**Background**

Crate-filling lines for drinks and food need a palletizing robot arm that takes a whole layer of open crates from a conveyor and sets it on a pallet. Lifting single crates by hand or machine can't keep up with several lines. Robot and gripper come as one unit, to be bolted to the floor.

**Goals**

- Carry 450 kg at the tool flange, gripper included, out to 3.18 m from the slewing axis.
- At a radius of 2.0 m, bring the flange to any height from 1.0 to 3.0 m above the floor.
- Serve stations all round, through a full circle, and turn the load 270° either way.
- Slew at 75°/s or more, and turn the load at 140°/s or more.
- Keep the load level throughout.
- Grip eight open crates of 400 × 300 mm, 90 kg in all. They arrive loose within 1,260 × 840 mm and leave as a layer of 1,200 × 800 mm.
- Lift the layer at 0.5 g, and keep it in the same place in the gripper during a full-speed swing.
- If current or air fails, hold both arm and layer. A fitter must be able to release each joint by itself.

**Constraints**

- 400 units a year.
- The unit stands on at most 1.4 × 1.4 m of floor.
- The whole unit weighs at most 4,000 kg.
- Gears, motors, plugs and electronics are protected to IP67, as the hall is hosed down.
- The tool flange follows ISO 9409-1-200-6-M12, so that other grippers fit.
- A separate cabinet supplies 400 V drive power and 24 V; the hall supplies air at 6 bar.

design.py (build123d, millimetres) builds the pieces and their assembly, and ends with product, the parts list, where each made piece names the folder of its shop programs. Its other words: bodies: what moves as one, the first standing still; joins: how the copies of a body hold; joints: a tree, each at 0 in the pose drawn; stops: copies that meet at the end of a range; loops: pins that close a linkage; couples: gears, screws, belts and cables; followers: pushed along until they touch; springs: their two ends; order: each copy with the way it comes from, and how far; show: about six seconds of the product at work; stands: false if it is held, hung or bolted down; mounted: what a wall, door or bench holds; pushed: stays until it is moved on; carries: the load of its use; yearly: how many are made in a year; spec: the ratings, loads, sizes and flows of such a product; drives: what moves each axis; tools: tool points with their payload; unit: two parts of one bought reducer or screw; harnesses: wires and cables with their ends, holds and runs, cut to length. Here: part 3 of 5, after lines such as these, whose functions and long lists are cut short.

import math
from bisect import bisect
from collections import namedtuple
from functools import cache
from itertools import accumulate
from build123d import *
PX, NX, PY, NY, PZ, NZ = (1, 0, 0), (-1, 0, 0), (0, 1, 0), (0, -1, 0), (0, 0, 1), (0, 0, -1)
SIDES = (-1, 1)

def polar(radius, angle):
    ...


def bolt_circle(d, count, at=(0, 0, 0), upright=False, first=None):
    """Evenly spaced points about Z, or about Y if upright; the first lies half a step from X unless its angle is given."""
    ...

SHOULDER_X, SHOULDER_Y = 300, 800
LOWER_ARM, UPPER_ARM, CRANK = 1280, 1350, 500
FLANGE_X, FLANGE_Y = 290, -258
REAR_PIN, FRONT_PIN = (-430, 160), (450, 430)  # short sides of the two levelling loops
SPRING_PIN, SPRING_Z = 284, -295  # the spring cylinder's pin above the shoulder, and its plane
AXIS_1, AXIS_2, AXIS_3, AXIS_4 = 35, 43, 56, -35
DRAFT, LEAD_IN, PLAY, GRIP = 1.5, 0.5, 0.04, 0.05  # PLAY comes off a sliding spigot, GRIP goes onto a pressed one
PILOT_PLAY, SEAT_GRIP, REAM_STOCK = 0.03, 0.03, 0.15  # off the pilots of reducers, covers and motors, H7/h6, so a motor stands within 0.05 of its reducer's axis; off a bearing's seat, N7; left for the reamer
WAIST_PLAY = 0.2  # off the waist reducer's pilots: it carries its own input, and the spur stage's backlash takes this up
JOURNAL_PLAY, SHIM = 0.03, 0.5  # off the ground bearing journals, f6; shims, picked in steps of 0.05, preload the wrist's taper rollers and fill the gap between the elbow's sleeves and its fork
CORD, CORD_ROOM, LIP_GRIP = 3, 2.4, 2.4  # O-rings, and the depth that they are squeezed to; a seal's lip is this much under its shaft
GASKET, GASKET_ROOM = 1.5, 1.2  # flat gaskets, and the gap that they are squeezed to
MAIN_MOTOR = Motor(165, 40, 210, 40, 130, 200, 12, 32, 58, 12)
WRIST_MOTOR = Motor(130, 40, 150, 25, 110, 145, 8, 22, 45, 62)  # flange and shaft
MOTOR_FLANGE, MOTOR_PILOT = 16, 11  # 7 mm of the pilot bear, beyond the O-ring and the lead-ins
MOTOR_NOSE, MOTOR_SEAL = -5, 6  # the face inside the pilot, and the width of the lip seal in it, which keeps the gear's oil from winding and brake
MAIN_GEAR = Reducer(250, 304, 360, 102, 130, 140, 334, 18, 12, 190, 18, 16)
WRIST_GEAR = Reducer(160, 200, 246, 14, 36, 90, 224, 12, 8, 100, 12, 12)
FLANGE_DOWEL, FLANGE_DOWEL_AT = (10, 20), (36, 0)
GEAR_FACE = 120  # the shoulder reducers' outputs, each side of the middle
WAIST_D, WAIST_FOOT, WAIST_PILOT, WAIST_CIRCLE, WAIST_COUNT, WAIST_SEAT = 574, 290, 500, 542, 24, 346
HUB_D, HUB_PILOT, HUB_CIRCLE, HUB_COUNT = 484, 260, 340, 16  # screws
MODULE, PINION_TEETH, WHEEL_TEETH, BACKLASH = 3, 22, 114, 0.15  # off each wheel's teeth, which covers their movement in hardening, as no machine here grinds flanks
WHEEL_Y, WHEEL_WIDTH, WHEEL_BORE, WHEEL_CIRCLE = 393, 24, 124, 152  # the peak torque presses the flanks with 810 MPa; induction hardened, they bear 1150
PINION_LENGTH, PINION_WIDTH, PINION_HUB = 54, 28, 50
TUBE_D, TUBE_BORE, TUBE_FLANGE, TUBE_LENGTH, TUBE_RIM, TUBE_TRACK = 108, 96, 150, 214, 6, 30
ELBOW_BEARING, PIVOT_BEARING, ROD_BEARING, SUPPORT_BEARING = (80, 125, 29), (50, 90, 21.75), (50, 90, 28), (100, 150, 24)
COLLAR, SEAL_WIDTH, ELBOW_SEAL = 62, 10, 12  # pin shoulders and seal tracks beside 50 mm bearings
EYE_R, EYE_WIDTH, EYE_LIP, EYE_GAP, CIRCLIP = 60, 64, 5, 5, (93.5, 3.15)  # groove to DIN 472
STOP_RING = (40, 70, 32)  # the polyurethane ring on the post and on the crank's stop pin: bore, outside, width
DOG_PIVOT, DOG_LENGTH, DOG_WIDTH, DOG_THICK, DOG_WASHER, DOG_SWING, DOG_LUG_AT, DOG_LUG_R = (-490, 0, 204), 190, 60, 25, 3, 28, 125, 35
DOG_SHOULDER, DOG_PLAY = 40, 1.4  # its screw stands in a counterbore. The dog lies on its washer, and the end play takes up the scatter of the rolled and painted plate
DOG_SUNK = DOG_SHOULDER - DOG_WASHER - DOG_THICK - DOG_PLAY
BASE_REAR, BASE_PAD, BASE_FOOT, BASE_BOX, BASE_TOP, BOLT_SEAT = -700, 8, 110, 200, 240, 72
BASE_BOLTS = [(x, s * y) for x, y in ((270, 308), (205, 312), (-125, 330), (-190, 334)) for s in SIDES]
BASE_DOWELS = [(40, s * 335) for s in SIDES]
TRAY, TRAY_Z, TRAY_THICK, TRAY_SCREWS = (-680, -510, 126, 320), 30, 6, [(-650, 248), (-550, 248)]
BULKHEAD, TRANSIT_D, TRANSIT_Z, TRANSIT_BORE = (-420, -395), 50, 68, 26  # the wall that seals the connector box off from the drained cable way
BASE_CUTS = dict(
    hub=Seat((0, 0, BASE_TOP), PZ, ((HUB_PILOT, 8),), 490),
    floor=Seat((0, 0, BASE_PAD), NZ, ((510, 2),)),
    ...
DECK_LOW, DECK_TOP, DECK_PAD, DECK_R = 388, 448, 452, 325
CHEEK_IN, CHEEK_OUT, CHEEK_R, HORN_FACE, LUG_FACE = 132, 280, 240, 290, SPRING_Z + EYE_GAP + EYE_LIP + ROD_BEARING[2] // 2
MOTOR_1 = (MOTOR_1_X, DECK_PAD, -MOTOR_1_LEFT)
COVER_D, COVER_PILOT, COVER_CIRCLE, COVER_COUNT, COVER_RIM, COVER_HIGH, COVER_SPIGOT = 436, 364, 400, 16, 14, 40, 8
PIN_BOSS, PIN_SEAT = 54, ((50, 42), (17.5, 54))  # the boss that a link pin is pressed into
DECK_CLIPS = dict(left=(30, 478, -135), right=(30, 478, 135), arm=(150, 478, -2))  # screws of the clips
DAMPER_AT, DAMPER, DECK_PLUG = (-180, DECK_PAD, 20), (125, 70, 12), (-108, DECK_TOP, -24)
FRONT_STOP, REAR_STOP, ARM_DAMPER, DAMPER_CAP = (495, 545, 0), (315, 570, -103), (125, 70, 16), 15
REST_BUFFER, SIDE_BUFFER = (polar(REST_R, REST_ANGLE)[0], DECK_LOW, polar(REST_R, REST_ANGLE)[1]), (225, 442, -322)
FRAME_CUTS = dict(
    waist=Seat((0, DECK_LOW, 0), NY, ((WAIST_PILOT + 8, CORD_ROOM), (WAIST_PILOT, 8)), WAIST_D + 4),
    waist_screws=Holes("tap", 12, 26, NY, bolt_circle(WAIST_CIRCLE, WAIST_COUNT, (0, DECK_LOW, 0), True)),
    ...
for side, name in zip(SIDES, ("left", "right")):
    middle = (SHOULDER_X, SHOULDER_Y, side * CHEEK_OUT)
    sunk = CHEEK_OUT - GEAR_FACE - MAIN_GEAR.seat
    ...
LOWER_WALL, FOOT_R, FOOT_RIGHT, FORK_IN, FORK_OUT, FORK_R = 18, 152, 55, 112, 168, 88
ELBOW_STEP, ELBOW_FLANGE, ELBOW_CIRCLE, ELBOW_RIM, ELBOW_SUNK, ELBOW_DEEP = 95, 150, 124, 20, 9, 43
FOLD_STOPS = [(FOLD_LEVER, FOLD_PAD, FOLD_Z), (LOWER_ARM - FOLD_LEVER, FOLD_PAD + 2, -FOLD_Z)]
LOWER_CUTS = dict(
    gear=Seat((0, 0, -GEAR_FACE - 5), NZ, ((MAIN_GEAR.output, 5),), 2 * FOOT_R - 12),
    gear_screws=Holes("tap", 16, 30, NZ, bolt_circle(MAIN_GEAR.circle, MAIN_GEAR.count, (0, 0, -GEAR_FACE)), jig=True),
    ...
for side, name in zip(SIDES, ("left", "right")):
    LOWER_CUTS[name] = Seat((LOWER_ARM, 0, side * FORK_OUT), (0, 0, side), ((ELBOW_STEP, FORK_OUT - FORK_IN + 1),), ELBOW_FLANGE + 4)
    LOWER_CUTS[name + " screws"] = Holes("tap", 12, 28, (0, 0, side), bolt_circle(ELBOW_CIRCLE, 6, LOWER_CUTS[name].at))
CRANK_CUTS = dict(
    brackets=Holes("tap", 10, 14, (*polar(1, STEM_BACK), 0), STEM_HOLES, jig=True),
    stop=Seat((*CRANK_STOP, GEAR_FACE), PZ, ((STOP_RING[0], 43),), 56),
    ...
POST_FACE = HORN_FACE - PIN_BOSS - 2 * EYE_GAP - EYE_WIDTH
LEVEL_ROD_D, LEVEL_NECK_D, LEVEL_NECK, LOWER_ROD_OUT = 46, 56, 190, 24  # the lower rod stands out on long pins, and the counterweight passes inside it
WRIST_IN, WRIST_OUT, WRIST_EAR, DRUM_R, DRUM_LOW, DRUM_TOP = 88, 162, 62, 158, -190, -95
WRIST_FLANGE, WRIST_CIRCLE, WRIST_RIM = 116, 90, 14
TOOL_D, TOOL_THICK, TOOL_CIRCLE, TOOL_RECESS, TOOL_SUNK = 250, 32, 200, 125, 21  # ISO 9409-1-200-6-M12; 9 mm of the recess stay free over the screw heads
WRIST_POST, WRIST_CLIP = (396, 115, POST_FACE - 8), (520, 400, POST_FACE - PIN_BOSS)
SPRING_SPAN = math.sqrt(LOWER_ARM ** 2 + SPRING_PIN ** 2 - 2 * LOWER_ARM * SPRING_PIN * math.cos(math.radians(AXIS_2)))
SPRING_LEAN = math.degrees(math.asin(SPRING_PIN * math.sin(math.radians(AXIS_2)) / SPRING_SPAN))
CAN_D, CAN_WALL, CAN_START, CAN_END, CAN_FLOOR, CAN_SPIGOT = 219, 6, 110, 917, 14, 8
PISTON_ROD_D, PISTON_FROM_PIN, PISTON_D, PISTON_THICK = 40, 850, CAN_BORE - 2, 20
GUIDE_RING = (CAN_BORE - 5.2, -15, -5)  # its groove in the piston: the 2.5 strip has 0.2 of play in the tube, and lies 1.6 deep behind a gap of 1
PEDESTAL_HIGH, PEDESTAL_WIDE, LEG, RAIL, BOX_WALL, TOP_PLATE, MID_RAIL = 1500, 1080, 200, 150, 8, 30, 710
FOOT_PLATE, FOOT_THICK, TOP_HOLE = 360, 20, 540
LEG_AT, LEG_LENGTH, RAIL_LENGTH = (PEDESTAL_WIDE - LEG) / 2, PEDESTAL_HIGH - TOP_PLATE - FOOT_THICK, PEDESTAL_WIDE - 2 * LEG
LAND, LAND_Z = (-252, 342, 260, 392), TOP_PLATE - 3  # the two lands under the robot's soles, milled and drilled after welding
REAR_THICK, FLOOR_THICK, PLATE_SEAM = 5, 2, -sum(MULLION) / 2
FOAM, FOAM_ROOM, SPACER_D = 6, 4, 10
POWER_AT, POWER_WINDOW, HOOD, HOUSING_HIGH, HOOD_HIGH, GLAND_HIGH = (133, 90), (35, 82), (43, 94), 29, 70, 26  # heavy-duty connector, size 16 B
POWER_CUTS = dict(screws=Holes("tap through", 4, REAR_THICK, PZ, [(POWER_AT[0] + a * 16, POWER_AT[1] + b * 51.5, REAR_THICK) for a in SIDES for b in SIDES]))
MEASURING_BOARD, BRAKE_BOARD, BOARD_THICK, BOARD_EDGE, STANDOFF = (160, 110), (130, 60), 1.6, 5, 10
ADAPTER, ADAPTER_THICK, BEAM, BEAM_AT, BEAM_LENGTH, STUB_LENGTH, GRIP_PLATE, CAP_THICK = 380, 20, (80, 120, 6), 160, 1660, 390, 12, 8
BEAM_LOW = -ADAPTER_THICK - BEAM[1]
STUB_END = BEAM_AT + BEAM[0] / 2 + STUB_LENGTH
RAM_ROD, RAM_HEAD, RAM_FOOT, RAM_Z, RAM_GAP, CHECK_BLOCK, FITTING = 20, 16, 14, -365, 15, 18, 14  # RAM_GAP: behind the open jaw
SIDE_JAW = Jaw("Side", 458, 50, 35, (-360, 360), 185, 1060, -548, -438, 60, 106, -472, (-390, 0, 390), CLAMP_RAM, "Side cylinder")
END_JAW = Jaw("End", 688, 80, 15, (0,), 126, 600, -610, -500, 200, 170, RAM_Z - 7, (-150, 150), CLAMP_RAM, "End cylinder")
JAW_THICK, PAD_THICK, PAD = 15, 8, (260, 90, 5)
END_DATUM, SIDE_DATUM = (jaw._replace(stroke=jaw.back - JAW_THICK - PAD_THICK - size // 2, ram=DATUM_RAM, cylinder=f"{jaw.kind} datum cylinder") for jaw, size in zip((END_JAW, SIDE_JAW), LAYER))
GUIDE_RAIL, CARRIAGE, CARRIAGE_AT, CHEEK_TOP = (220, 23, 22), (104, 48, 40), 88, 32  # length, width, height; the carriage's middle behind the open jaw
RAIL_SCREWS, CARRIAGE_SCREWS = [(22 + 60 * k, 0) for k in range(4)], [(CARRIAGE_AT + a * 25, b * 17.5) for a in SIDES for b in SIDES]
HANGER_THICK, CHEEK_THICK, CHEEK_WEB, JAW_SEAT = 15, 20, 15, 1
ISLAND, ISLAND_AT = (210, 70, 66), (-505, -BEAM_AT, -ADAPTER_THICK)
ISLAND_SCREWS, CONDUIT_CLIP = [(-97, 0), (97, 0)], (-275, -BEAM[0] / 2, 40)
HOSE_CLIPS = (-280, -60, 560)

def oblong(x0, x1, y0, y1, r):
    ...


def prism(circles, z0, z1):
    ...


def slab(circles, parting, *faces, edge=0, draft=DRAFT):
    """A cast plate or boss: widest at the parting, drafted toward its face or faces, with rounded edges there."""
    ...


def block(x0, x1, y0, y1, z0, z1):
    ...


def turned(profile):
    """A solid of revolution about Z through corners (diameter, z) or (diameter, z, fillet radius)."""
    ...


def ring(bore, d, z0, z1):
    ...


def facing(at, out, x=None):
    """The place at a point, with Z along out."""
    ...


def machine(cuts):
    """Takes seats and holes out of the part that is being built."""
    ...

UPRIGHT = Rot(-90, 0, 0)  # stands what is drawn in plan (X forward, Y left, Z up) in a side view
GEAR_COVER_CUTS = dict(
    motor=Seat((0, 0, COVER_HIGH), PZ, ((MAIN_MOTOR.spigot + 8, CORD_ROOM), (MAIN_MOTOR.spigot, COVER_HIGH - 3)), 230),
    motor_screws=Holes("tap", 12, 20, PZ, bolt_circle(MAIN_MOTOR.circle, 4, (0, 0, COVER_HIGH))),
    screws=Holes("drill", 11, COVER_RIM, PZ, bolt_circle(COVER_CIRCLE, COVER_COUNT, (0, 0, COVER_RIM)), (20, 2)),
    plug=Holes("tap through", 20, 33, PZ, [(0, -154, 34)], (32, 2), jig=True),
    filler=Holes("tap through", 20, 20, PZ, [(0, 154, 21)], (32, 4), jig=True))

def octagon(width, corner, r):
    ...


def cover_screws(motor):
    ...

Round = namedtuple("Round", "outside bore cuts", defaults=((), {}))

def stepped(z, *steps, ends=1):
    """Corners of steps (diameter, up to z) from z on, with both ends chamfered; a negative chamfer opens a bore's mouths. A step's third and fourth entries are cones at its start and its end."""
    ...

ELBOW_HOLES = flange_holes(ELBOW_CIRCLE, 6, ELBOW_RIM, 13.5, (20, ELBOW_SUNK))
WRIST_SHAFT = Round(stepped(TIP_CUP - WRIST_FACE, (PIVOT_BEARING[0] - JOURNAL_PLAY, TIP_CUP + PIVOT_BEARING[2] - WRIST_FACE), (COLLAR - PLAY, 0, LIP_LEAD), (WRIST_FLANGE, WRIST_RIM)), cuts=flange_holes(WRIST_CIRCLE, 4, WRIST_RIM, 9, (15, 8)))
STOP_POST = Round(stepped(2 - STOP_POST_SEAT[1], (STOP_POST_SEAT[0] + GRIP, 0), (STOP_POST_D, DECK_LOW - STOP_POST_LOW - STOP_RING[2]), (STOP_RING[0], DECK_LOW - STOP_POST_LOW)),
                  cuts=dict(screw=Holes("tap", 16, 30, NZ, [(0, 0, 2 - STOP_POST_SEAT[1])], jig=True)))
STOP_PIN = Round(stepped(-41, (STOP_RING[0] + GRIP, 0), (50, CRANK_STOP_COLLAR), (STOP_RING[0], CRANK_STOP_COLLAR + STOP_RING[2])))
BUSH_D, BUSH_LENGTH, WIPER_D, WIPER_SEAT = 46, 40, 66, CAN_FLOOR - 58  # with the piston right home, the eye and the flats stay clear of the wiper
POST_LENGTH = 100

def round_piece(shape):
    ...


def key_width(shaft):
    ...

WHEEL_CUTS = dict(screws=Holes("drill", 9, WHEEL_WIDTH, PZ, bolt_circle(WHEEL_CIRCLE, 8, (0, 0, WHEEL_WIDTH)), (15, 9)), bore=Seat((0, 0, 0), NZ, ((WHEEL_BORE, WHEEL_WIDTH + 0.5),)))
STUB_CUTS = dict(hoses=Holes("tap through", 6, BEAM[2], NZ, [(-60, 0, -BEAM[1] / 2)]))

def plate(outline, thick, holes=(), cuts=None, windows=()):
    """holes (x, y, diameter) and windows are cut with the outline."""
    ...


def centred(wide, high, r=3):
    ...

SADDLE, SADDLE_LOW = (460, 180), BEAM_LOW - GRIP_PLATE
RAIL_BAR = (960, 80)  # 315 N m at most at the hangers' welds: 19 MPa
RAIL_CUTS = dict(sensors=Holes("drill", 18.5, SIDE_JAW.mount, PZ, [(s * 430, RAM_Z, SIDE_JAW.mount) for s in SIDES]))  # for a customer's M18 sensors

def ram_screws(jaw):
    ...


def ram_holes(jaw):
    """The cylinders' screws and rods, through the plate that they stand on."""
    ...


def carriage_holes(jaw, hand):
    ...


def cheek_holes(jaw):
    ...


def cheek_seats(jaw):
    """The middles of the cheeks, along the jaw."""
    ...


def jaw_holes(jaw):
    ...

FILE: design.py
def hanger_blank(jaw, hand):
    """A side jaw's hanger or an end jaw's gusset, with its outer face up. hand: 1, or -1 for the mirrored one."""
    front = jaw.back + RAM_GAP + jaw.mount
    hanger = [(STUB_END - 8, SADDLE_LOW - 2, 2), (422, SADDLE_LOW - 2, 2), (422, SADDLE_LOW - 20, 2), (front - 20, -300, -20), (front + 6, -509, 6), (STUB_END - 12, -509, 6)]
    outline = hanger if jaw.kind == "Side" else oblong(jaw.back + 5, jaw.back + 125, RAM_Z - 42, SADDLE_LOW, 3)
    return plate([(hand * x, y, r) for x, y, r in outline[::hand]], HANGER_THICK)


def guide_hanger(jaw, hand):
    with BuildPart() as hanger:
        add(hanger_blank(jaw, hand))
        add(block(0, hand * BEAM_LENGTH, jaw.low, jaw.guide + CARRIAGE[1] / 2, GRIP_PLATE, HANGER_THICK), mode=Mode.SUBTRACT)
        machine(carriage_holes(jaw, hand))
    return hanger.part


def make_side_hanger():
    return guide_hanger(SIDE_JAW, 1)


def make_mirrored_hanger():
    return guide_hanger(SIDE_JAW, -1)


def make_gusset():
    return guide_hanger(END_JAW, 1)


def make_mirrored_gusset():
    return guide_hanger(END_JAW, -1)


def ram_rail(jaw):
    with BuildPart() as rail:
        with BuildSketch(), Locations((0, RAM_Z)):
            Rectangle(*RAIL_BAR)
        extrude(amount=jaw.mount)
        machine(ram_holes(jaw) | RAIL_CUTS)
    return rail.part


def make_cylinder_rail():
    return ram_rail(SIDE_JAW)


def make_datum_rail():
    return ram_rail(SIDE_DATUM)


def ram_hanger(jaw):
    half = jaw.hanger - GRIP_PLATE / 2
    return plate(oblong(-half, half, RAM_Z - 42, SADDLE_LOW, 3), jaw.mount, cuts=ram_holes(jaw))


def make_end_hanger():
    return ram_hanger(END_JAW)


def make_datum_hanger():
    return ram_hanger(END_DATUM)


def jaw_blank(jaw):
    top = RAM_Z + 17
    ears = [c for x in jaw.rams[::-1] for c in ((x + jaw.ear + 12, jaw.high + 12, -12), (x + jaw.ear - 10, top, 10), (x - jaw.ear + 10, top, 10), (x - jaw.ear - 12, jaw.high + 12, -12))]
    top_right, *others = oblong(-jaw.length / 2, jaw.length / 2, jaw.low, jaw.high, 6)
    return plate([top_right, *ears, *others], JAW_THICK)


def jaw_plate(jaw):
    with BuildPart() as piece:
        add(jaw_blank(jaw))
        add([block(x - CHEEK_THICK / 2 - 2, x + CHEEK_THICK / 2 + 2, jaw.low, 0, 0, JAW_SEAT) for x in cheek_seats(jaw)], mode=Mode.SUBTRACT)
        machine(jaw_holes(jaw))
    return piece.part


def make_side_jaw():
    return jaw_plate(SIDE_JAW)


def make_end_jaw():
    return jaw_plate(END_JAW)


def cheek_blank(jaw):
    low, end = CHEEK_TOP - jaw.cheek, GUIDE_RAIL[0]
    return plate([(end, 14, 4), (40, CHEEK_TOP - 4, 4), (-JAW_SEAT, CHEEK_TOP - 2, 2), (-JAW_SEAT, low + 2, 2), (24, low + 6, 6), (150, -48, -30), (end, -14, 4)], CHEEK_THICK)


RAIL_GROOVE = (-GUIDE_RAIL[1] / 2 - 1, GUIDE_RAIL[1] / 2)


def jaw_cheek(jaw):
    """Stands on the jaw's back, and carries a guide's rail along X in the groove of either face."""
    deep = (CHEEK_THICK - CHEEK_WEB) / 2
    with BuildPart() as cheek:
        add(cheek_blank(jaw))
        split(bisect_by=Plane.YZ.offset(-JAW_SEAT))
        add([block(-10, GUIDE_RAIL[0] + 10, *RAIL_GROOVE, z, z + deep) for z in (0, CHEEK_THICK - deep)], mode=Mode.SUBTRACT)
        machine(cheek_holes(jaw))
    return cheek.part


def make_side_cheek():
    return jaw_cheek(SIDE_JAW)


def make_end_cheek():
    return jaw_cheek(END_JAW)


def make_jaw_pad():
    return plate(centred(*PAD), PAD_THICK)


def make_rod_wiper():
    return plate([(0, 0, WIPER_D / 2 + 0.5)], 4, [(0, 0, PISTON_ROD_D - 1)])


def shim(flange, spigot, holes):
    return plate([(0, 0, flange / 2)], SHIM, [(0, 0, spigot + 1), *((x, y, holes.d) for x, y, _ in holes.points)])


def make_elbow_shim():
    return shim(ELBOW_FLANGE, ELBOW_STEP, ELBOW_HOLES["screws"])


def make_wrist_shim():
    return shim(WRIST_FLANGE, COLLAR, WRIST_SHAFT.cuts["screws"])


def make_floor_cover():
    drains = [(x, y, 10) for x, y, _ in bolt_circle(380, 6)]
    return plate([(0, 0, 254)], FLOOR_THICK, [*((x, y, 6.6) for x, y, _ in BASE_CUTS["floor_screws"].points), *drains])


# ======== Bought parts
CAP_HEADS = {3: (5.5, 2.5), 4: (7, 3), 5: (8.5, 4), 6: (10, 5), 8: (13, 6), 10: (16, 8), 12: (18, 10), 16: (24, 14)}  # ISO 4762: head and key


def hexagon(flats, z0, z1):
    with BuildPart() as bar:
        with BuildSketch(Plane.XY.offset(z0)):
            RegularPolygon(flats / 2, 6, major_radius=False)
        extrude(amount=z1 - z0)
    return bar.part


def shank(d, length):
    return [(0, -length), (d - 1.2, -length), (d, 0.6 - length), (d, 0)]


@cache
def make_screw(standard, d, length):
    with BuildPart() as screw:
        if standard == "ISO4762":
            head, key = CAP_HEADS[d]
            add(turned([*shank(d, length), (head, 0), (head, 0.9 * d), (0.88 * head, d), (0, d)]))
            add(hexagon(key, 0.45 * d, d), mode=Mode.SUBTRACT)
        elif standard == "ISO7380":
            add(turned([*shank(d, length), (1.75 * d, 0), (1.75 * d, 0.5), (1.58 * d, 0.22 * d), (0.8 * d, 0.55 * d), (0, 0.55 * d)]))
            add(hexagon(4, 0.2 * d, d), mode=Mode.SUBTRACT)
        else:
            add([turned([*shank(d, length), (0, 0)]), hexagon(1.5 * d, 0, 0.625 * d)])
    return screw.part


def make_nut(d, flats, high):
    with BuildPart() as nut:
        add(hexagon(flats, 0, high))
        Hole(d / 2)
    return nut.part


def make_lock_nut(d=50, outside=70, high=11, slot=(2.5, 6)):
    with BuildPart() as nut:  # DIN 981
        add(turned([(d, 0), (outside - 9, 0), (outside, 2.5), (outside, high), (d, high)]))
        with PolarLocations(outside / 2, 4):
            Box(2 * slot[0], slot[1], 3 * high, mode=Mode.SUBTRACT)
    return nut.part


def make_dowel(d, length):
    return round_piece(Round(stepped(0, (d, length), ends=d / 10)))


def make_o_ring(bore):
    with BuildPart() as seal:  # free, in the middle of its room
        with Locations((0, 0, -CORD_ROOM / 2)):
            Torus((bore - 0.5 + CORD) / 2, CORD / 2)
    return seal.part


def make_circlip():
    with BuildPart() as clip:  # DIN 472 90 x 3
        with BuildSketch():
            Circle(CIRCLIP[0] / 2)
            with Locations((1.5, 0)):
                Circle(40, mode=Mode.SUBTRACT)
            with Locations((45, 0)):
                Rectangle(20, 22, mode=Mode.SUBTRACT)
        extrude(amount=3)
    return clip.part


def make_end_cap():
    return turned([(0, 0), (90.3, 0), (90.3, -9), (89, -10), (84, -10), (84, -3), (0, -3)])


def make_lip_seal(bore, outside, wide=SEAL_WIDTH):
    return turned([(outside + 0.3, 0), (outside + 0.3, wide), (bore + 3, wide), (bore - LIP_GRIP, 4), (bore - LIP_GRIP, 3), (bore + 5, 2), (bore + 7, wide - 2.5), (outside - 5, wide - 2.5), (outside - 5, 0)])


def taper_race(size, z, inner=False):
    """The diameter of a taper roller bearing's raceway at z from the back of its cup."""
    bore, outside, _ = size
    return bore + (outside - bore) * 0.2 + 0.42 * z if inner else bore + (outside - bore) * 0.58 + 0.57 * z


def make_bearing_cup(size):
    wide = round(0.79 * size[2])
    return turned([(taper_race(size, 0) + 0.06, 0), (size[1], 0, 1.5), (size[1], wide), (taper_race(size, wide) + 0.06, wide)])


def make_bearing_cone(size):
    bore, _, wide = size
    low, high = 4, wide - 4  # the rollers, as their envelope
    return turned([(bore, 2), (taper_race(size, low, True) + 2, 2), (taper_race(size, low, True) + 2, low + 1), (taper_race(size, low), low), (taper_race(size, high - 2), high - 2),
                   (taper_race(size, high, True) + 5, high), (taper_race(size, high, True) + 5, wide), (bore, wide, 1.5)])


def make_bearing_ring(size, outer):
    """One ring of a sealed bearing on z = 0; the inner one carries the rolling elements, as their envelope."""
    bore, outside, wide = size
    gap, rise = (bore + outside) / 2 + 0.06 * outer, (outside - bore) * 0.25
    d = outside if outer else bore
    return turned([(d, 0, 1.1), (gap, 0), (gap, 0.2 * wide), (gap + rise, 0.4 * wide), (gap + rise, 0.6 * wide), (gap, 0.8 * wide), (gap, wide), (d, wide, 1.1)])


def make_ball_bearing(bore, outside, wide):
    third = (outside - bore) / 3
    with BuildPart() as bearing:
        add(ring(bore, outside, 0, wide))
        add([ring(bore + third, outside - third, z, z + 1) for z in (0, wide - 1)], mode=Mode.SUBTRACT)
    return bearing.part


# A servo motor stands on its flange at z = 0
Inside = namedtuple("Inside", "stator gap front rear core wall brake resolver seal")


def motor_inside(motor):
    """Diameters of stator and air gap; both bearings; from where to where core, rear wall, brake and resolver lie; and the shaft seal's outside."""
    if motor == MAIN_MOTOR:
        return Inside(150, 90, (40, 80, 18), (25, 52, 15), (42, 124), (144, 162), (162, 202), (204, 224), 62)
    return Inside(115, 68, (30, 55, 13), (20, 42, 12), (36, 84), (100, 115), (115, 143), (145, 163), 47)


MOTOR_PLUGS = dict(power=(23, "M23 6"), brake=(12, "M12 4"), resolver=(12, "M12 12"))


def motor_sockets(motor):
    """The mouths of the sockets for power, brake and resolver, and the way they look."""
    face = -motor.width / 2 - motor.box
    if motor == MAIN_MOTOR:
        return {name: (x, face - 14, motor.case - 26) for name, x in zip(MOTOR_PLUGS, (-21, 6, 26))}, NY
    return {name: (-50, face + y, motor.case - z) for name, (y, z) in zip(MOTOR_PLUGS, ((17, 27), (45, 38), (45, 16)))}, NX


def make_motor_case(motor):
    inside, (mouths, out) = motor_inside(motor), motor_sockets(motor)
    with BuildPart() as case:
        add(prism(centred(motor.width, motor.width, 12), 0, MOTOR_FLANGE))
        add(prism(octagon(motor.width, motor.corner, 6), 0, motor.case))
        for z in (MOTOR_FLANGE + 18, inside.wall[0]):  # seams between the stator's frame and its end shields
            add(prism(centred(2 * motor.width, 2 * motor.width), z, z + 1.5) - prism(octagon(motor.width - 2, motor.corner - 0.5, 5), z, z + 1.5), mode=Mode.SUBTRACT)
        add(turned([(0, MOTOR_NOSE), (motor.spigot - 20, MOTOR_NOSE), (motor.spigot - 16, -MOTOR_PILOT), (motor.spigot - 2, -MOTOR_PILOT), (motor.spigot - PILOT_PLAY, 1 - MOTOR_PILOT), (motor.spigot - PILOT_PLAY, 0), (0, 0)]))
        add(prism(oblong(-36, 36, -motor.width / 2 - motor.box, 0, 6), motor.case - 54, motor.case))
        for name, (d, _) in MOTOR_PLUGS.items():
            add(facing(mouths[name], out) * ring(0, d, -16, 0))
            add(facing(mouths[name], out) * ring(d - 6, d - 3, -9, 0), mode=Mode.SUBTRACT)
        steps = stepped(MOTOR_NOSE - 1, (inside.seal, MOTOR_NOSE + MOTOR_SEAL), (inside.seal - 6, 2), (inside.front[1], 2 + inside.front[2]), (inside.stator, inside.wall[0]),
                        (inside.rear[1], inside.wall[0] + inside.rear[2]), (inside.rear[0] + 8, inside.wall[1]), (motor.width - 30, motor.case))
        add(turned([(0, MOTOR_NOSE - 1), *steps, (0, motor.case)]), mode=Mode.SUBTRACT)
        add([Pos(p) * ring(0, motor.screw * 1.125, 0, MOTOR_FLANGE) for p in bolt_circle(motor.circle, 4)], mode=Mode.SUBTRACT)
        add([Pos(p) * ring(0, 5, motor.case - 14, motor.case) for p in cover_screws(motor)], mode=Mode.SUBTRACT)
    return case.part


def make_motor_stator(motor):
    d, gap, _, _, (z0, z1), *_ = motor_inside(motor)
    return turned([(gap, z0), (gap + 8, z0), (gap + 8, z0 - 14, 5), (d - 12, z0 - 14, 5), (d - 12, z0), (d, z0), (d, z1), (d - 12, z1), (d - 12, z1 + 14, 5), (gap + 8, z1 + 14, 5), (gap + 8, z1), (gap, z1)])


def make_motor_rotor(motor):
    inside, half = motor_inside(motor), key_width(motor.shaft) / 2
    with BuildPart() as rotor:
        add(round_piece(Round(stepped(-motor.reach, (motor.shaft, -6), (inside.front[0] - PLAY, 2 + inside.front[2]), (inside.front[0] + 8, inside.core[0]), (inside.gap - 1.6, inside.core[1]),
                                      (inside.rear[0] + 6, inside.wall[0]), (inside.rear[0] - PLAY, inside.resolver[0]), (inside.rear[0] + 6, inside.resolver[1])))))
        add(ring(0, motor.width - 56, inside.brake[0] + 5, inside.brake[0] + 11))  # brake disc
        add(block(0, motor.shaft / 2 + 3, -half, half, 4 - motor.reach, -18))  # key
        add(ring(0, motor.screw, -motor.reach, 24 - motor.reach), mode=Mode.SUBTRACT)  # DIN 332 tapped centre
    return rotor.part


def make_motor_seal(motor):
    inside = motor_inside(motor)
    return make_lip_seal(inside.front[0], inside.seal, MOTOR_SEAL)


def make_motor_brake(motor):
    inside = motor_inside(motor)
    with BuildPart() as brake:
        add(ring(inside.rear[0] + 4, motor.width - 38, *inside.brake))
        add(ring(0, motor.width - 52, inside.brake[0] + 4.8, inside.brake[0] + 11.2), mode=Mode.SUBTRACT)
    return brake.part


def make_motor_resolver(motor):
    inside = motor_inside(motor)
    return turned([(inside.rear[0] + 7, inside.brake[1]), (70, inside.brake[1]), (70, inside.resolver[0] + 2), (56, inside.resolver[0] + 2), (56, inside.resolver[1]), (inside.rear[0] + 7, inside.resolver[1])])


# A cycloidal reducer stands on its output face at z = 0
def gear_levels(gear):
    """Where its two main bearings begin, their width and outside diameter, and the circle of its three eccentric shafts."""
    wide = round(gear.length / 7)
    return (28, gear.length - wide - 2), wide, gear.case - 20, gear.output * 0.42


def make_gear_bearing(gear):
    _, wide, race, _ = gear_levels(gear)
    return make_ball_bearing(gear.output, race, wide)


def make_gear_case(gear):
    (low, high), wide, race, _ = gear_levels(gear)
    nose = min(16, gear.seat)
    with BuildPart() as case:
        add(round_piece(Round(stepped(nose, (gear.case - PILOT_PLAY, gear.length)), stepped(nose, (race, low + wide), (race - 10, high), (race, gear.length), ends=-0.5))))
        add(ring(race, gear.flange, gear.seat, gear.top))
        add([Pos(p) * ring(0, gear.case_screw * 1.125, gear.seat, gear.top) for p in bolt_circle(gear.case_circle, gear.case_count)], mode=Mode.SUBTRACT)
    return case.part


OUTPUT_RINGS = dict(inner=150, outer=220)  # O-rings each side of the shoulder outputs' through holes


def make_gear_output(gear):
    """The carrier, with its two cycloid discs and the three spur gears of its eccentric shafts."""
    (low, high), wide, race, circle = gear_levels(gear)
    middle = (low + wide + high) / 2
    with BuildPart() as output:
        add(round_piece(Round(stepped(0, (gear.output - PILOT_PLAY, gear.length)))))
        add([ring(0, gear.output + 10, low - 1.8, low - 0.02), ring(0, gear.output + 10, high + wide + 0.02, gear.length)])  # shoulders that hold the bearings together
        add([ring(0, race - 11, low + wide + 0.1, middle - 0.5), ring(0, race - 11, middle + 0.5, high - 0.1)])
        add([Pos(p) * ring(0, circle - gear.output / 5 - 1, gear.length, gear.length + 10) for p in bolt_circle(circle, 3, first=0)])
        add(ring(0, gear.output / 5 + 1, gear.length - 30, gear.length), mode=Mode.SUBTRACT)
        through = gear == MAIN_GEAR
        for d in OUTPUT_RINGS.values() if through else ():
            add(ring(d, d + 8, 0, CORD_ROOM), mode=Mode.SUBTRACT)
        if not through:
            add(Pos(FLANGE_DOWEL_AT) * ring(0, FLANGE_DOWEL[0], 0, FLANGE_DOWEL[1] / 2), mode=Mode.SUBTRACT)
        for p in bolt_circle(gear.circle, gear.count):
            add(Pos(p) * (turned([(0, 0), (17.5, 0), (17.5, 124), (26, 124), (26, 160), (0, 160)]) if through else ring(0, gear.screw, 0, 24)), mode=Mode.SUBTRACT)
    return output.part


def input_tip(gear, flange):
    return gear.length - flange - 26


def make_gear_input(gear, motor, flange):
    """The input gear, in the motor's place; flange is how far the motor stands from the output face."""
    half, tip = key_width(motor.shaft) / 2, input_tip(gear, flange)
    with BuildPart() as pinion:
        add(ring(motor.screw * 1.125, gear.output / 5, tip, -7))
        add([ring(0, motor.shaft, -motor.reach, 0), ring(0, CAP_HEADS[motor.screw][0] + 2, tip, tip + motor.screw), block(0, motor.shaft / 2 + 3.3, -half, half, -motor.reach, 0)], mode=Mode.SUBTRACT)
    return pinion.part


WAIST_RACES, WAIST_LEVELS = (400, 450, 20), (302, 352)
FLUTE_D, FLUTE_DEEP = 30, 3  # round the waist reducer's case, and twice as deep round its hub
DRAIN_D, DRAIN_LENGTH, DRAIN_SLOPE = 8, 66, 12  # the passage from the drain plug down to the room between the seal and the lower bearing

def make_waist_case():
    _, race, wide = WAIST_RACES
    with BuildPart() as case:
        add(turned([(race, WAIST_FOOT - 6), (HUB_D + 16, WAIST_FOOT - 6), (HUB_D + 20, WAIST_FOOT), (WAIST_D, WAIST_FOOT + 4, 4), (WAIST_D, DECK_LOW), (WAIST_PILOT - WAIST_PLAY, DECK_LOW), (WAIST_PILOT - WAIST_PLAY, DECK_LOW + 5),
                    (WAIST_PILOT - 2, DECK_LOW + 6), (WAIST_PILOT - 12, DECK_LOW + 6), (WAIST_PILOT - 12, WAIST_LEVELS[1] + wide), (race, WAIST_LEVELS[1] + wide), (race, WAIST_LEVELS[1]), (race - 10, WAIST_LEVELS[1]),
                    (race - 10, WAIST_LEVELS[0] + wide), (race, WAIST_LEVELS[0] + wide)]))
        with PolarLocations(WAIST_CIRCLE / 2, WAIST_COUNT, 180 / WAIST_COUNT):
            add([ring(0, 13.5, WAIST_SEAT, DECK_LOW), ring(0, 21, WAIST_FOOT - 8, WAIST_SEAT), block(0, 20, -7, 7, WAIST_SEAT - 15, WAIST_SEAT)], mode=Mode.SUBTRACT)
        with PolarLocations(WAIST_D / 2 + FLUTE_D / 2 - FLUTE_DEEP, WAIST_COUNT):
            add(ring(0, FLUTE_D, WAIST_SEAT - 15, DECK_LOW - 4), mode=Mode.SUBTRACT)
        drain = Rot(0, 0, 150) * facing((WAIST_D / 2, 0, 312), PX)
        add(drain * turned([(0, -20), (20, -20), (20, -2), (32, -2), (32, 1), (0, 1)]), mode=Mode.SUBTRACT)
        add(drain * Rot(-DRAIN_SLOPE, 0, 0) * ring(0, DRAIN_D, -DRAIN_LENGTH, 0), mode=Mode.SUBTRACT)
    return case.part


def make_waist_hub():
    bore, race, wide = WAIST_RACES
    low, high = WAIST_LEVELS
    with BuildPart() as hub:
        add(round_piece(Round(stepped(BASE_TOP - 6, (HUB_PILOT - WAIST_PLAY, BASE_TOP), (HUB_D, WAIST_FOOT - 10), (bore - PLAY, low - 4), (bore + 14, low - 0.02), (bore - PLAY, low + wide + 0.1),
                                      (race - 11, high - 0.1), (bore - PLAY, high + wide + 0.02), (bore + 14, high + wide + 3)),
                              stepped(BASE_TOP - 6, (TUBE_D + 4, BASE_TOP + 6), (130, BASE_TOP + 16), (TUBE_D + 4, 299.9), (146, 312.1), (135, high + wide + 3), ends=-1))))
        add([Pos(p) * ring(0, 16, 0, 32) for p in bolt_circle(HUB_CIRCLE, HUB_COUNT, (0, 0, BASE_TOP))], mode=Mode.SUBTRACT)
        with PolarLocations(HUB_D / 2 + FLUTE_D / 2 - 2 * FLUTE_DEEP, 2 * HUB_COUNT, 90 / HUB_COUNT):
            add(ring(0, FLUTE_D, BASE_TOP + 10, WAIST_FOOT), mode=Mode.SUBTRACT)
    return hub.part


def make_waist_input():
    with BuildPart() as sun:
        add(round_piece(Round(stepped(300, (145, 312), (135 - PLAY, WHEEL_Y - 17), (176, WHEEL_Y), (WHEEL_BORE - PLAY, WHEEL_Y + 12)), stepped(300, (TUBE_D + 4, WHEEL_Y + 12), ends=-1))))
        add([Pos(p) * ring(0, 8, -17, 0) for p in bolt_circle(WHEEL_CIRCLE, 8, (0, 0, WHEEL_Y))], mode=Mode.SUBTRACT)
    return sun.part


def make_oil_plug():
    with BuildPart() as plug:  # DIN 910 M20 x 1.5
        add([turned([*shank(20, 14), (25, 0), (25, 4), (0, 4)]), hexagon(19, 4, 12)])
    return plug.part


def make_filler_plug():
    with BuildPart() as plug:  # DIN 908 M20 x 1.5
        add(turned([*shank(20, 14), (25, 0), (25, 4), (0, 4)]))
        add(hexagon(10, -3.5, 4), mode=Mode.SUBTRACT)
    return plug.part


def make_guide_ring():
    with BuildPart() as band:
        add(ring(GUIDE_RING[0], GUIDE_RING[0] + 5, GUIDE_RING[1] + 0.15, GUIDE_RING[2] - 0.15))
        add(block(0, CAN_D, -2, 2, -PISTON_THICK, 0), mode=Mode.SUBTRACT)
    return band.part


def make_buffer(d, high, stud=10):
    return turned([*shank(stud, stud + 2), (d, 0), (d, 4), (d - 6, high, 6), (0, high)])


def make_capped_buffer(d, high, stud):
    return turned([*shank(stud, stud + 2), (d, 0), (d, 4), (d - 3, 4), (d - 3, high), (d, high), (d, high + DAMPER_CAP, 2), (0, high + DAMPER_CAP)])


def make_thread_plug():
    with BuildPart() as plug:
        add(turned([*shank(16, 12), (22, 0), (22, 10, 2), (0, 10)]))
        add(hexagon(8, 4, 10), mode=Mode.SUBTRACT)
    return plug.part


def make_p_clip(d):
    """A rubber-lined clip: its screw at the origin, the bundle along X beside it."""
    with BuildPart() as clip:
        add([Plane.YZ * Pos(clip_middle(d)[1:]) * ring(0, d + 5, -8, 8), block(-8, 8, -8, d / 2 + 12, 0, 2.4)])
        add([Plane.YZ * Pos(clip_middle(d)[1:]) * ring(0, d, -9, 9), ring(0, 6.6, 0, 3)], mode=Mode.SUBTRACT)
    return clip.part


def clip_middle(d):
    return 0, d / 2 + 12, d / 2 + 2.6


def make_socket(d, high):
    """A panel socket on z = 0, with a thread behind for its nut."""
    with BuildPart() as socket:
        add([ring(0, d, -14, high), hexagon(d + 8, 0, 5)])
        add(ring(0, d - 6, high - 10, high), mode=Mode.SUBTRACT)
    return socket.part


def make_angled_plug(d):
    """A plug on a socket whose mouth is at z = 0; its cable leaves toward -y."""
    with BuildPart() as plug:
        add(turned([(d, -10), (d + 8, -10), (d + 8, 6), (d + 3, 8), (d + 3, d + 16, d / 3), (0, d + 16), (0, 0), (d, 0)]))
        add(facing(plug_tail(d), NY) * turned([(0, 0), (d - 6, 0), (d - 2, -12), (d - 2, -d - 15), (0, -d - 15)]))
    return plug.part


def plug_tail(d):
    return 0, -d - 15, d / 2 + 11


STRAIGHT_PLUG = 36


def make_straight_plug(d):
    return turned([(d, -10), (d + 4, -10), (d + 4, 4), (d + 2, 5), (d + 2, 24), (d - 3, STRAIGHT_PLUG), (0, STRAIGHT_PLUG), (0, 0), (d, 0)])


def make_power_socket():
    """A bulkhead housing on z = 0, with its inserts, and the two studs of its lever."""
    with BuildPart() as housing:
        add([prism(centred(HOOD[0], 113, 5), 0, 4), prism(centred(*HOOD, 5), 0, HOUSING_HIGH), prism(centred(POWER_WINDOW[0] - 1, POWER_WINDOW[1] - 1), -14, HOUSING_HIGH + 10)])
        add(Plane.YZ * prism([(22, 16, 4)], -HOOD[0] / 2 - 6, HOOD[0] / 2 + 6))
        add([Pos(x - POWER_AT[0], y - POWER_AT[1]) * ring(0, 4.5, 0, 4) for x, y, _ in POWER_CUTS["screws"].points], mode=Mode.SUBTRACT)
    return housing.part


def make_power_lever():
    half = HOOD[0] / 2
    with BuildPart() as lever:
        for side in SIDES:
            add(Plane.YZ * prism([(22, 16, 9), (56, 66, 7), (24, 42, 8)], side * half, side * (half + 5)))
        add(Plane.YZ * prism([(55, 60, 6), (57, 80, 6)], -half - 8, half + 8))
        add(Plane.YZ * prism([(22, 16, 4)], -half - 6, half + 6), mode=Mode.SUBTRACT)
    return lever.part


def make_power_plug():
    """The hood on z = 0, with its cable gland."""
    with BuildPart() as hood:
        add(slab(centred(*HOOD, 8), 0, HOOD_HIGH, edge=5, draft=0))
        add([hexagon(43, HOOD_HIGH, HOOD_HIGH + 16), turned([(0, HOOD_HIGH), (41, HOOD_HIGH), (41, HOOD_HIGH + GLAND_HIGH, 4), (0, HOOD_HIGH + GLAND_HIGH)])])
        add(prism(centred(POWER_WINDOW[0] - 1, POWER_WINDOW[1] - 1), 0, 10.5), mode=Mode.SUBTRACT)
    return hood.part


BUTTON_LENGTH = 36


def make_brake_button():
    return turned([(0, -BUTTON_LENGTH), (14, -BUTTON_LENGTH), (14, -30), (16, -30), (16, 0), (22, 0), (20, 2), (13, 2), (13, 4, 1), (0, 4)])


def make_cable_transit():
    """A split rubber plug that its screws swell in the hole; the inserts for the single cables are drawn as one bore."""
    thick = BULKHEAD[1] - BULKHEAD[0]
    return turned([(TRANSIT_BORE, -thick, 3), (TRANSIT_D - 2, -thick), (TRANSIT_D + 1, 2 - thick), (TRANSIT_D + 1, 0), (TRANSIT_D + 5, 0), (TRANSIT_D + 5, 4), (TRANSIT_BORE, 4, 3)])


def make_stop_ring():
    return ring(STOP_RING[0] - 0.6, STOP_RING[1], 0, STOP_RING[2])


def make_shoulder_screw():
    with BuildPart() as screw:  # ISO 7379
        add(turned([*shank(16, 22), (19.97, 0), (19.97, DOG_SHOULDER), (30, DOG_SHOULDER), (30, DOG_SHOULDER + 14, 1), (0, DOG_SHOULDER + 14)]))
        add(hexagon(10, DOG_SHOULDER + 6, DOG_SHOULDER + 14), mode=Mode.SUBTRACT)
    return screw.part


def make_standoff():
    with BuildPart() as post:
        add([hexagon(5.5, 0, STANDOFF), ring(0, 3, -TRAY_THICK + 0.2, 0)])
        add(ring(0, 3, 3, STANDOFF), mode=Mode.SUBTRACT)
    return post.part


def ram_ports(jaw):
    """The mouths of a cylinder's fittings, to close and to open, and of its position sensor's socket."""
    return {name: (0, jaw.ram.wide / 2 + CHECK_BLOCK + FITTING, z - jaw.ram.shut - jaw.stroke) for name, z in zip("ABS", (12, 32, 52))}


def make_ram_body(jaw):
    """A compact cylinder with its front face on z = 0, and on top the block of its pilot check valve."""
    length = jaw.ram.shut + jaw.stroke
    with BuildPart() as ram:
        add([prism(centred(jaw.ram.wide, jaw.ram.wide, 9), -length, 0), block(-12, 12, 0, jaw.ram.wide / 2 + CHECK_BLOCK, 2 - length, -2)])
        add([facing(at, PY) * ring(*((5, 8) if name == "S" else (8, 14)), -FITTING, 0) for name, at in ram_ports(jaw).items()])
        add([ring(0, jaw.ram.bore, RAM_FOOT - length, -RAM_HEAD), ring(0, RAM_ROD + 0.05, -20, 0)], mode=Mode.SUBTRACT)
        add([Pos(p) * ring(0, 8, -16, 0) for p in ram_screws(jaw)], mode=Mode.SUBTRACT)
    return ram.part


def make_ram_piston(jaw):
    """Piston and rod, right home. The rod ends in a self-aligning coupling, so that the guides alone carry the jaw."""
    rear, tip = RAM_FOOT - jaw.ram.shut - jaw.stroke, jaw.mount + RAM_GAP
    with BuildPart() as piston:
        add([ring(0, jaw.ram.bore - 0.1, rear, -RAM_HEAD - jaw.stroke), ring(0, RAM_ROD, rear, tip), ring(0, RAM_ROD + 3, tip - 26, tip)])
        add(ring(0, 10, tip - 17, tip), mode=Mode.SUBTRACT)
    return piston.part


def guide_section(x0, x1, play=0):
    """The rail's waisted section, along X on z = 0."""
    half, high = GUIDE_RAIL[1] / 2 + play, GUIDE_RAIL[2] + play
    side = [(half, 0), (half, 8), (half - 3, 11), (half - 3, 14), (half, 17), (half, high)]
    with BuildPart() as rail:
        with BuildSketch(Plane.YZ.offset(x0)):
            Polygon(*side, *((-y, z) for y, z in side[::-1]), align=None)
        extrude(amount=x1 - x0)
    return rail.part


def make_guide_rail():
    with BuildPart() as rail:
        add(guide_section(2, 2 + GUIDE_RAIL[0]))
        add([Pos(p) * ring(0, 6, 0, 12) for p in RAIL_SCREWS], mode=Mode.SUBTRACT)
    return rail.part


def make_guide_carriage():
    long, wide, high = CARRIAGE
    with BuildPart() as carriage:
        add(block(CARRIAGE_AT - long / 2, CARRIAGE_AT + long / 2, -wide / 2, wide / 2, 5.5, high))
        add([guide_section(0, GUIDE_RAIL[0], 0.03), *(Pos(p) * ring(0, 6, high - 9, high) for p in CARRIAGE_SCREWS)], mode=Mode.SUBTRACT)
    return carriage.part


VALVES, VALVE_PORTS = [-75 + 26 * k for k in range(6)], dict(A=16, B=36, S=56)


def make_valve_island():
    long, deep, high = ISLAND
    with BuildPart() as island:
        add([prism(centred(long, deep), 0, 10), block(70, 88, -deep / 2, deep / 2, 10, high)])
        add([block(x - 12, x + 12, -deep / 2, deep / 2, 10, high) for x in VALVES])
        add([facing((x, -deep / 2, z), NY) * ring(*((5, 8) if name == "S" else (8, 13)), 0, 10) for x in VALVES for name, z in VALVE_PORTS.items()])
        add([facing((88, y, 32), PX) * ring(8, 12, 0, 16) for y in (-18, 18)])
        add([Pos(p) * ring(0, 5.5, 0, 10) for p in ISLAND_SCREWS], mode=Mode.SUBTRACT)
    return island.part


# ======== Where the links stand
AT_BASE = Pos(0, 0, PEDESTAL_HIGH - TOP_PLATE + LAND_Z) * Rot(0, 0, 90)
AT_DECK = AT_BASE * Rot(0, 0, AXIS_1)
AT_DOG = AT_BASE * Pos(DOG_PIVOT)
AT_FRAME = AT_DECK * Rot(90, 0, 0)
AT_SHOULDER = AT_FRAME * Pos(SHOULDER_X, SHOULDER_Y)
ALONG_LOWER, ALONG_UPPER = Rot(0, 0, 90 - AXIS_2), Rot(0, 0, -AXIS_3)
AT_LOWER, AT_CRANK = AT_SHOULDER * ALONG_LOWER, AT_SHOULDER * ALONG_UPPER
AT_ELBOW = AT_SHOULDER * Pos(*polar(LOWER_ARM, 90 - AXIS_2))
AT_UPPER = AT_ELBOW * ALONG_UPPER
AT_WRIST = AT_ELBOW * Pos(*polar(UPPER_ARM, -AXIS_3))
AT_DRIVE_ROD = AT_SHOULDER * Pos(*polar(-CRANK, -AXIS_3)) * ALONG_LOWER
AT_LOWER_ROD = AT_SHOULDER * Pos(*REAR_PIN, HORN_FACE + LOWER_ROD_OUT + EYE_GAP + EYE_WIDTH / 2) * ALONG_LOWER
AT_UPPER_ROD = AT_ELBOW * Pos(*FRONT_PIN, POST_FACE + EYE_GAP + EYE_WIDTH / 2) * ALONG_UPPER
AT_CAN = AT_ELBOW * Pos(0, 0, SPRING_Z) * Rot(0, 0, 270 - AXIS_2 - SPRING_LEAN)
AT_TOOL = AT_WRIST * Pos(FLANGE_X, FLANGE_Y) * UPRIGHT * Rot(0, 0, AXIS_4 - 90)
AT_REAR = AT_BASE * facing((BASE_REAR - FOAM_ROOM, 0, 0), NX, NY)
AT_SPRING_PIN = AT_CAN * Pos(SPRING_SPAN, 0)
MAIN_STANDS, WRIST_STANDS = CHEEK_OUT + COVER_HIGH - GEAR_FACE, DRUM_TOP - FLANGE_Y - TOOL_THICK
AT_MOTOR = {1: AT_FRAME * facing(MOTOR_1, PY, NX), 2: AT_SHOULDER * facing((0, 0, -GEAR_FACE - MAIN_STANDS), NZ, NX), 3: AT_SHOULDER * Pos(0, 0, GEAR_FACE + MAIN_STANDS),
            4: AT_WRIST * facing((FLANGE_X, DRUM_TOP, 0), PY, NX)}
FLIP = Rot(180, 0, 0)


def spot(place, *point):
    return [round(v, 3) for v in (place * Pos(*(point or (0, 0, 0)))).position]


def way(place, direction=PZ):
    return [round(v, 8) for v in (place * Pos(direction)).position - place.position]


def across(place, z, side, x=0, y=0):
    """The place at z across a link, looking to that side."""
    return place * facing((x, y, z), (0, 0, side))


# ======== Copies, what joins them, and the order in which they go together
PLACES, BODIES, JOINS, SCREWS = {}, {"base": []}, [], {}


def fit(name, on, *places, comes=PZ, travel=150, join=None):
    """Sets copies of a piece on a body, and gives the step that fits them. comes: in the piece's own axes; join: (kind, copies)."""
    known = PLACES.setdefault(name, [])
    names = [f"{name}-{len(known) + k + 1}" for k in range(len(places))]
    known += places
    if on:
        BODIES.setdefault(on, []).extend(names)
    if join:
        JOINS.extend([copy, other, join[0]] for copy in names for other in join[1:])
    return {"put": names, "from": way(places[0], comes), "travel": travel}


def last(name, back=0):
    return f"{name}-{len(PLACES[name]) - back}"


def together(*steps):
    return {**steps[0], "put": [copy for step in steps for copy in step["put"]]}


def group(name, steps, comes, travel):
    return [{"group": name, "steps": [{"put": steps[0]["put"]}, *steps[1:]]}, {"put": ["@" + name], "from": comes, "travel": travel}]


def screws(name, on, size, place, points, out=PZ, lift=0, standard="ISO4762"):
    """Screws whose heads bear at lift above the points."""
    SCREWS[name] = (standard, *size)
    return fit(name, on, *(place * facing(Vector(p), out) * Pos(0, 0, lift) for p in points), travel=size[1] + 60)


def screws_in(name, on, length, place, holes, lift, **kind):
    return screws(name, on, (holes.d, length), place, holes.points, holes.out, lift, **kind)


def posts(on, place, holes):
    return fit("Cable post", on, *(place * facing(p, holes.out) * Pos(0, 0, -(holes.sunk or (0, 0))[1]) for p in holes.points), travel=POST_LENGTH + 30)


def pedestal():
    corners = [Pos(a * LEG_AT, b * LEG_AT) for a, b in ((-1, -1), (1, -1), (1, 1), (-1, 1))]
    steps = [{"put": fit("Pedestal foot", "base", *corners)["put"]}]
    for k, corner in enumerate(corners):  # MAG fillet welds
        steps.append(fit("Pedestal leg", "base", corner * facing((0, 0, FOOT_THICK + LEG_LENGTH / 2), NY, PZ), comes=PX, join=("weld", f"Pedestal foot-{k + 1}")))
    for z in (MID_RAIL, PEDESTAL_HIGH - TOP_PLATE - RAIL / 2):
        for k in range(4):
            steps.append(fit("Pedestal rail", "base", Rot(0, 0, 90 * k) * Pos(0, -LEG_AT, z), comes=NY, travel=300, join=("weld", f"Pedestal leg-{k + 1}", f"Pedestal leg-{(k + 1) % 4 + 1}")))
    return steps + [fit("Pedestal top", "base", AT_BASE * Pos(0, 0, -LAND_Z), join=("weld", *(last(name, k) for name in ("Pedestal leg", "Pedestal rail") for k in range(4))))]


def motor(axis, on, holes, place):
    """A motor with its cover and pinion, built aside and screwed into holes."""
    size, kind, at, rotor = (WRIST_MOTOR, "Wrist", AT_MOTOR[axis], "rotor 4") if axis == 4 else (MAIN_MOTOR, "Main", AT_MOTOR[axis], f"rotor {axis}")
    inside, shaft = motor_inside(size), at * Rot(0, 0, MESH_TURN * (axis == 1))
    steps = [together(*(fit(f"{kind} motor {part}", on, at) for part in ("case", "stator", "brake", "resolver")), fit(f"{kind} motor rotor", rotor, shaft),
                      fit(f"{kind} motor front bearing", on, at * Pos(0, 0, 2)), fit(f"{kind} motor rear bearing", on, at * Pos(0, 0, inside.wall[0])), fit(f"{kind} motor shaft seal", on, at * Pos(0, 0, MOTOR_NOSE))),
             fit(f"{kind} motor gasket", on, at * Pos(0, 0, size.case)), fit(f"{kind} motor cover", on, at * Pos(0, 0, size.case + GASKET_ROOM)),
             screws(f"{kind} motor cover screw", on, (5, size.cover + 5), at, cover_screws(size), lift=size.case + GASKET_ROOM + size.cover - 5)]
    if axis == 1:
        end = shaft * Pos(0, 0, -6 - PINION_LENGTH)
        steps += [fit("Pinion", rotor, end, comes=NZ), fit("Pinion washer", rotor, end * FLIP), screws("Pinion screw", rotor, (size.screw, 25), end, [(0, 0, 0)], NZ, 4)]
    else:
        tip, length = (input_tip(WRIST_GEAR, WRIST_STANDS), 25) if axis == 4 else (input_tip(MAIN_GEAR, MAIN_STANDS), 35)
        steps += [fit(f"{kind} reducer input gear", rotor, shaft, comes=NZ), screws(f"{kind} input screw", rotor, (size.screw, length), shaft, [(0, 0, tip + size.screw)], NZ)]
    return [fit(f"{kind} motor O-ring", on, at), *group(f"motor {axis}", steps, way(at), 300), screws_in(f"{kind} motor screw", on, 25 if axis == 4 else 30, place, holes, MOTOR_FLANGE)]


MESH_TURN = 125 + 125 * WHEEL_TEETH / PINION_TEETH + 180 / PINION_TEETH  # turns a gap of the pinion to the wheel's tooth


def waist():
    gear = [together(fit("Waist reducer hub", "base", AT_BASE), fit("Waist reducer case", "frame", AT_DECK), fit("Waist reducer input", "centre wheel", AT_DECK),
                     fit("Waist reducer bearing", "frame", *(AT_DECK * Pos(0, 0, z) for z in WAIST_LEVELS)), fit("Waist reducer seal", "frame", AT_DECK * Pos(0, 0, WAIST_FOOT + 6) * FLIP),
                     fit("Waist reducer tube seal", "base", AT_BASE * Pos(0, 0, BASE_TOP + 16) * FLIP)),
            fit("Oil plug", "frame", AT_DECK * Rot(0, 0, 150) * facing((WAIST_D / 2 - 2, 0, 312), PX)),
            fit("Centre wheel", "centre wheel", AT_DECK * Pos(0, 0, WHEEL_Y)),
            screws("Wheel screw", "centre wheel", (8, 30), AT_DECK, WHEEL_CUTS["screws"].points, lift=WHEEL_Y - 9),
            fit("Waist O-ring", "frame", AT_DECK * Pos(0, 0, DECK_LOW + CORD_ROOM))]
    frame = [fit("Frame", "frame", AT_FRAME), *link_pin("frame", AT_FRAME, FRAME_CUTS["horn"], "Frame-1", "Lower rod pin"), *link_pin("frame", AT_FRAME, FRAME_CUTS["lug"], "Frame-1"),
             *group("waist gear", gear, NZ, 200), screws_in("Waist screw", "frame", 65, AT_FRAME, FRAME_CUTS["waist_screws"], DECK_LOW - WAIST_SEAT),
             *end_stop("Stop post", STOP_POST, "frame", AT_FRAME, FRAME_CUTS["post"]), screws("Stop post screw", "frame", (16, 45), AT_FRAME, FRAME_CUTS["post_screw"].points, PY, -2)]
    base = [fit("Base", "base", AT_BASE), *group("turning frame", frame, PZ, 200), screws("Hub screw", "base", (16, 70), AT_BASE, BASE_CUTS["hub_screws"].points, NZ, -2),
            fit("Dog washer", "base", AT_DOG, travel=60), fit("Stop dog", "stop dog", AT_DOG * Pos(0, 0, DOG_WASHER), comes=NX, travel=300), fit("Dog screw", "base", AT_DOG * Pos(0, 0, -DOG_SUNK), travel=80)]
    steps = [fit("Base dowel", "base", *(AT_BASE * Pos(x, y, -17) for x, y in BASE_DOWELS), join=("press", "Pedestal top-1")), *group("robot base", base, PZ, 200),
             fit("Base washer", "base", *(AT_BASE * Pos(x, y, BOLT_SEAT) for x, y in BASE_BOLTS), travel=60),
             screws("Base bolt", "base", (24, 100), AT_BASE, BASE_CUTS["bolts"].points, lift=2, standard="ISO4017"),
             fit("Tube O-ring", "frame", AT_DECK * Pos(0, 0, DECK_PAD)), fit("Cable tube", "frame", AT_DECK * Pos(0, 0, DECK_PAD), travel=900),
             screws_in("Tube screw", "frame", 16, AT_FRAME, FRAME_CUTS["tube_screws"], TUBE_RIM, standard="ISO7380"),
             filler("frame", AT_FRAME, FRAME_CUTS["filler"]), fit("Damper", "frame", AT_FRAME * facing(DAMPER_AT, PY), travel=60), fit("Buffer", "frame", AT_FRAME * facing(REST_BUFFER, NY), travel=60),
             fit("Front damper", "frame", AT_FRAME * facing(FRONT_STOP, PY), travel=60), fit("Rear damper", "frame", AT_FRAME * facing(REAR_STOP, NX), travel=60),
             fit("Side buffer", "frame", AT_FRAME * facing(SIDE_BUFFER, NZ)),
             *(fit("Thread plug", "frame", *(AT_FRAME * facing(p, holes.out) * Pos(0, 0, -holes.sunk[1]) for p in holes.points)) for holes in (FRAME_CUTS["left rim"], FRAME_CUTS["right rim"]))]
    return steps + [step for name in DECK_CLIPS for step in clip(name)] + motor(1, "frame", FRAME_CUTS["motor_screws"], AT_FRAME)


# Each cable clip: its bore, its body and its place
CLIPS = {name: (d, "frame", AT_FRAME * facing(DECK_CLIPS[name], PY, along)) for name, d, along in (("left", 18, NZ), ("right", 13, NZ), ("arm", 16, PX))}
CLIPS |= dict(wrist=(16, "wrist", AT_WRIST * facing(WRIST_CLIP, NZ, PY)), gripper=(22, "tool", AT_TOOL * Pos(0, BEAM_AT, BEAM_LOW + BEAM[1] / 2) * facing(CONDUIT_CLIP, NY, NZ)))
STUBS = [AT_TOOL * Rot(0, 0, turn) * Pos(s * BEAM_AT, STUB_END - STUB_LENGTH / 2, BEAM_LOW + BEAM[1] / 2) * Rot(0, 0, 90) for turn in (0, 180) for s in SIDES]
CLIPS |= {f"stub {k}": (16, "tool", STUBS[k - 1] * facing(STUB_CUTS["hoses"].points[0], NZ)) for k in (1, 2, 4)}
CLIPS |= {f"beam {k + 1}": (16, "tool", AT_TOOL * facing((x, -BEAM_AT, BEAM_LOW), NZ)) for k, x in enumerate(HOSE_CLIPS)}


def clip(name):
    d, on, at = CLIPS[name]
    return [fit(f"Clip {d} mm", on, at, travel=60), screws("Clip screw", on, (6, 12), at, [(0, 0, 0)], lift=2.4)]


def filler(on, place, holes, name="Filler plug"):
    return fit(name, on, place * facing(holes.points[0], holes.out) * Pos(0, 0, -holes.sunk[1]), travel=60)


def end_stop(name, shape, on, place, seat):
    """A post or pin pressed into its seat, and the ring on its tip."""
    at = place * facing(seat.at, seat.out)
    return [fit(name, on, at, join=("press", f"{on.capitalize()}-1")), fit("Stop ring", on, at * Pos(0, 0, shape.outside[-1][1] - STOP_RING[2]), travel=60, join=("press", f"{name}-1"))]


def link_pin(on, place, seat, host, name="Link pin"):
    at = place * facing(seat.at, seat.out)
    return [fit(name, on, at, join=("press", host)), screws("Link pin screw", on, (16, 40), at, [(0, 0, -PIN_BOSS)], NZ)]

def reducer(kind, gear, fixed, moving, case, output):
    (low, high), *_ = gear_levels(gear)
    return together(fit(f"{kind} reducer case", fixed, case, comes=PZ if gear == MAIN_GEAR else NZ, travel=250), fit(f"{kind} reducer output", moving, output),
                    fit(f"{kind} reducer bearing", fixed, case * Pos(0, 0, low), case * Pos(0, 0, high)), fit(f"{kind} reducer seal", fixed, case * Pos(0, 0, low - 2) * FLIP))


def shoulder():
    bearing = AT_LOWER * Pos(0, 0, FOOT_RIGHT - SUPPORT_BEARING[2] - 1)
    steps = group("arm and crank", [fit("Lower arm", "lower arm", AT_LOWER),
                                    together(fit("Support bearing outer ring", "lower arm", bearing, join=("press", "Lower arm-1")), fit("Support bearing inner ring", "crank", bearing)),
                                    *(fit("Fold damper", "lower arm", AT_LOWER * facing(at, LOWER_CUTS[f"damper {k + 1}"].out), travel=60) for k, at in enumerate(FOLD_STOPS)),
                                    posts("lower arm", AT_LOWER, LOWER_CUTS["posts"]), fit("Crank", "crank", AT_CRANK, travel=350),
                                    fit("Support journal", "crank", AT_CRANK, join=("press", "Crank-1")), *end_stop("Stop pin", STOP_PIN, "crank", AT_CRANK, CRANK_CUTS["stop"])], PZ, 700)
    for axis, side, name, on, link in ((2, -1, "left", "lower arm", AT_LOWER), (3, 1, "right", "crank", AT_CRANK)):
        output, cover = across(link, side * GEAR_FACE, side), AT_MOTOR[axis] * Pos(0, 0, -COVER_HIGH)
        gear = [reducer("Main", MAIN_GEAR, "frame", on, across(AT_SHOULDER, side * GEAR_FACE, side), output),  # on the bench, its rings are stretched into their grooves with grease
                *(fit(f"Output {ring_name} O-ring", on, output * Pos(0, 0, CORD_ROOM), comes=NZ, travel=60) for ring_name in OUTPUT_RINGS)]
        steps += [fit("Case O-ring", "frame", across(AT_SHOULDER, side * (GEAR_FACE + MAIN_GEAR.seat), side)), *group(f"reducer {axis}", gear, way(output), 250),
                  screws_in("Main case screw", "frame", 45, AT_FRAME, FRAME_CUTS[name + " case"], MAIN_GEAR.top - MAIN_GEAR.seat),
                  screws("Main output screw", on, (16, 150), output, bolt_circle(MAIN_GEAR.circle, MAIN_GEAR.count), lift=124),
                  fit("Cover O-ring", "frame", cover), fit("Gear cover", "frame", cover),
                  screws_in("Gear cover screw", "frame", 25, AT_FRAME, FRAME_CUTS[name + " cover"], COVER_RIM - 2),
                  filler("frame", cover, GEAR_COVER_CUTS["plug"], "Oil plug"), filler("frame", cover, GEAR_COVER_CUTS["filler"]),
                  *motor(axis, "frame", GEAR_COVER_CUTS["motor_screws"], cover)]
    return steps


def taper_pair(kind, on, host, shaft_on, cups):
    """Opposed taper roller bearings, the backs of their cups at these places."""
    return [step for at in cups for step in (fit(f"{kind} bearing cup", on, at, join=("press", host)), fit(f"{kind} bearing cone", shaft_on, at))]


def rod_bearing(on, host, pin_on, place, seat):
    """A spherical roller bearing pressed into an eye, and its circlip."""
    at = place * facing(seat.at, seat.out) * Pos(0, 0, -seat.steps[0][1])
    return [together(fit("Rod bearing outer ring", on, at, join=("press", host)), fit("Rod bearing inner ring", pin_on, at)), fit("Circlip", on, at * Pos(0, 0, ROD_BEARING[2]), join=("snap", host))]


def lock(pin_on, eye_on, host, at, cap):
    """Support washer and lock nut behind a bearing that ends at this place, and the cap that closes the bore."""
    return [fit("Support washer", pin_on, at, travel=60), fit("Lock nut", pin_on, at * Pos(0, 0, 3), travel=60), fit("End cap", eye_on, at * Pos(0, 0, cap), travel=60, join=("press", host))]


def lock_eye(pin_on, eye_on, host, place, seat):
    cap = seat.steps[0][1] - ROD_BEARING[2]
    return lock(pin_on, eye_on, host, place * facing(seat.at, seat.out) * Pos(0, 0, -cap), cap)
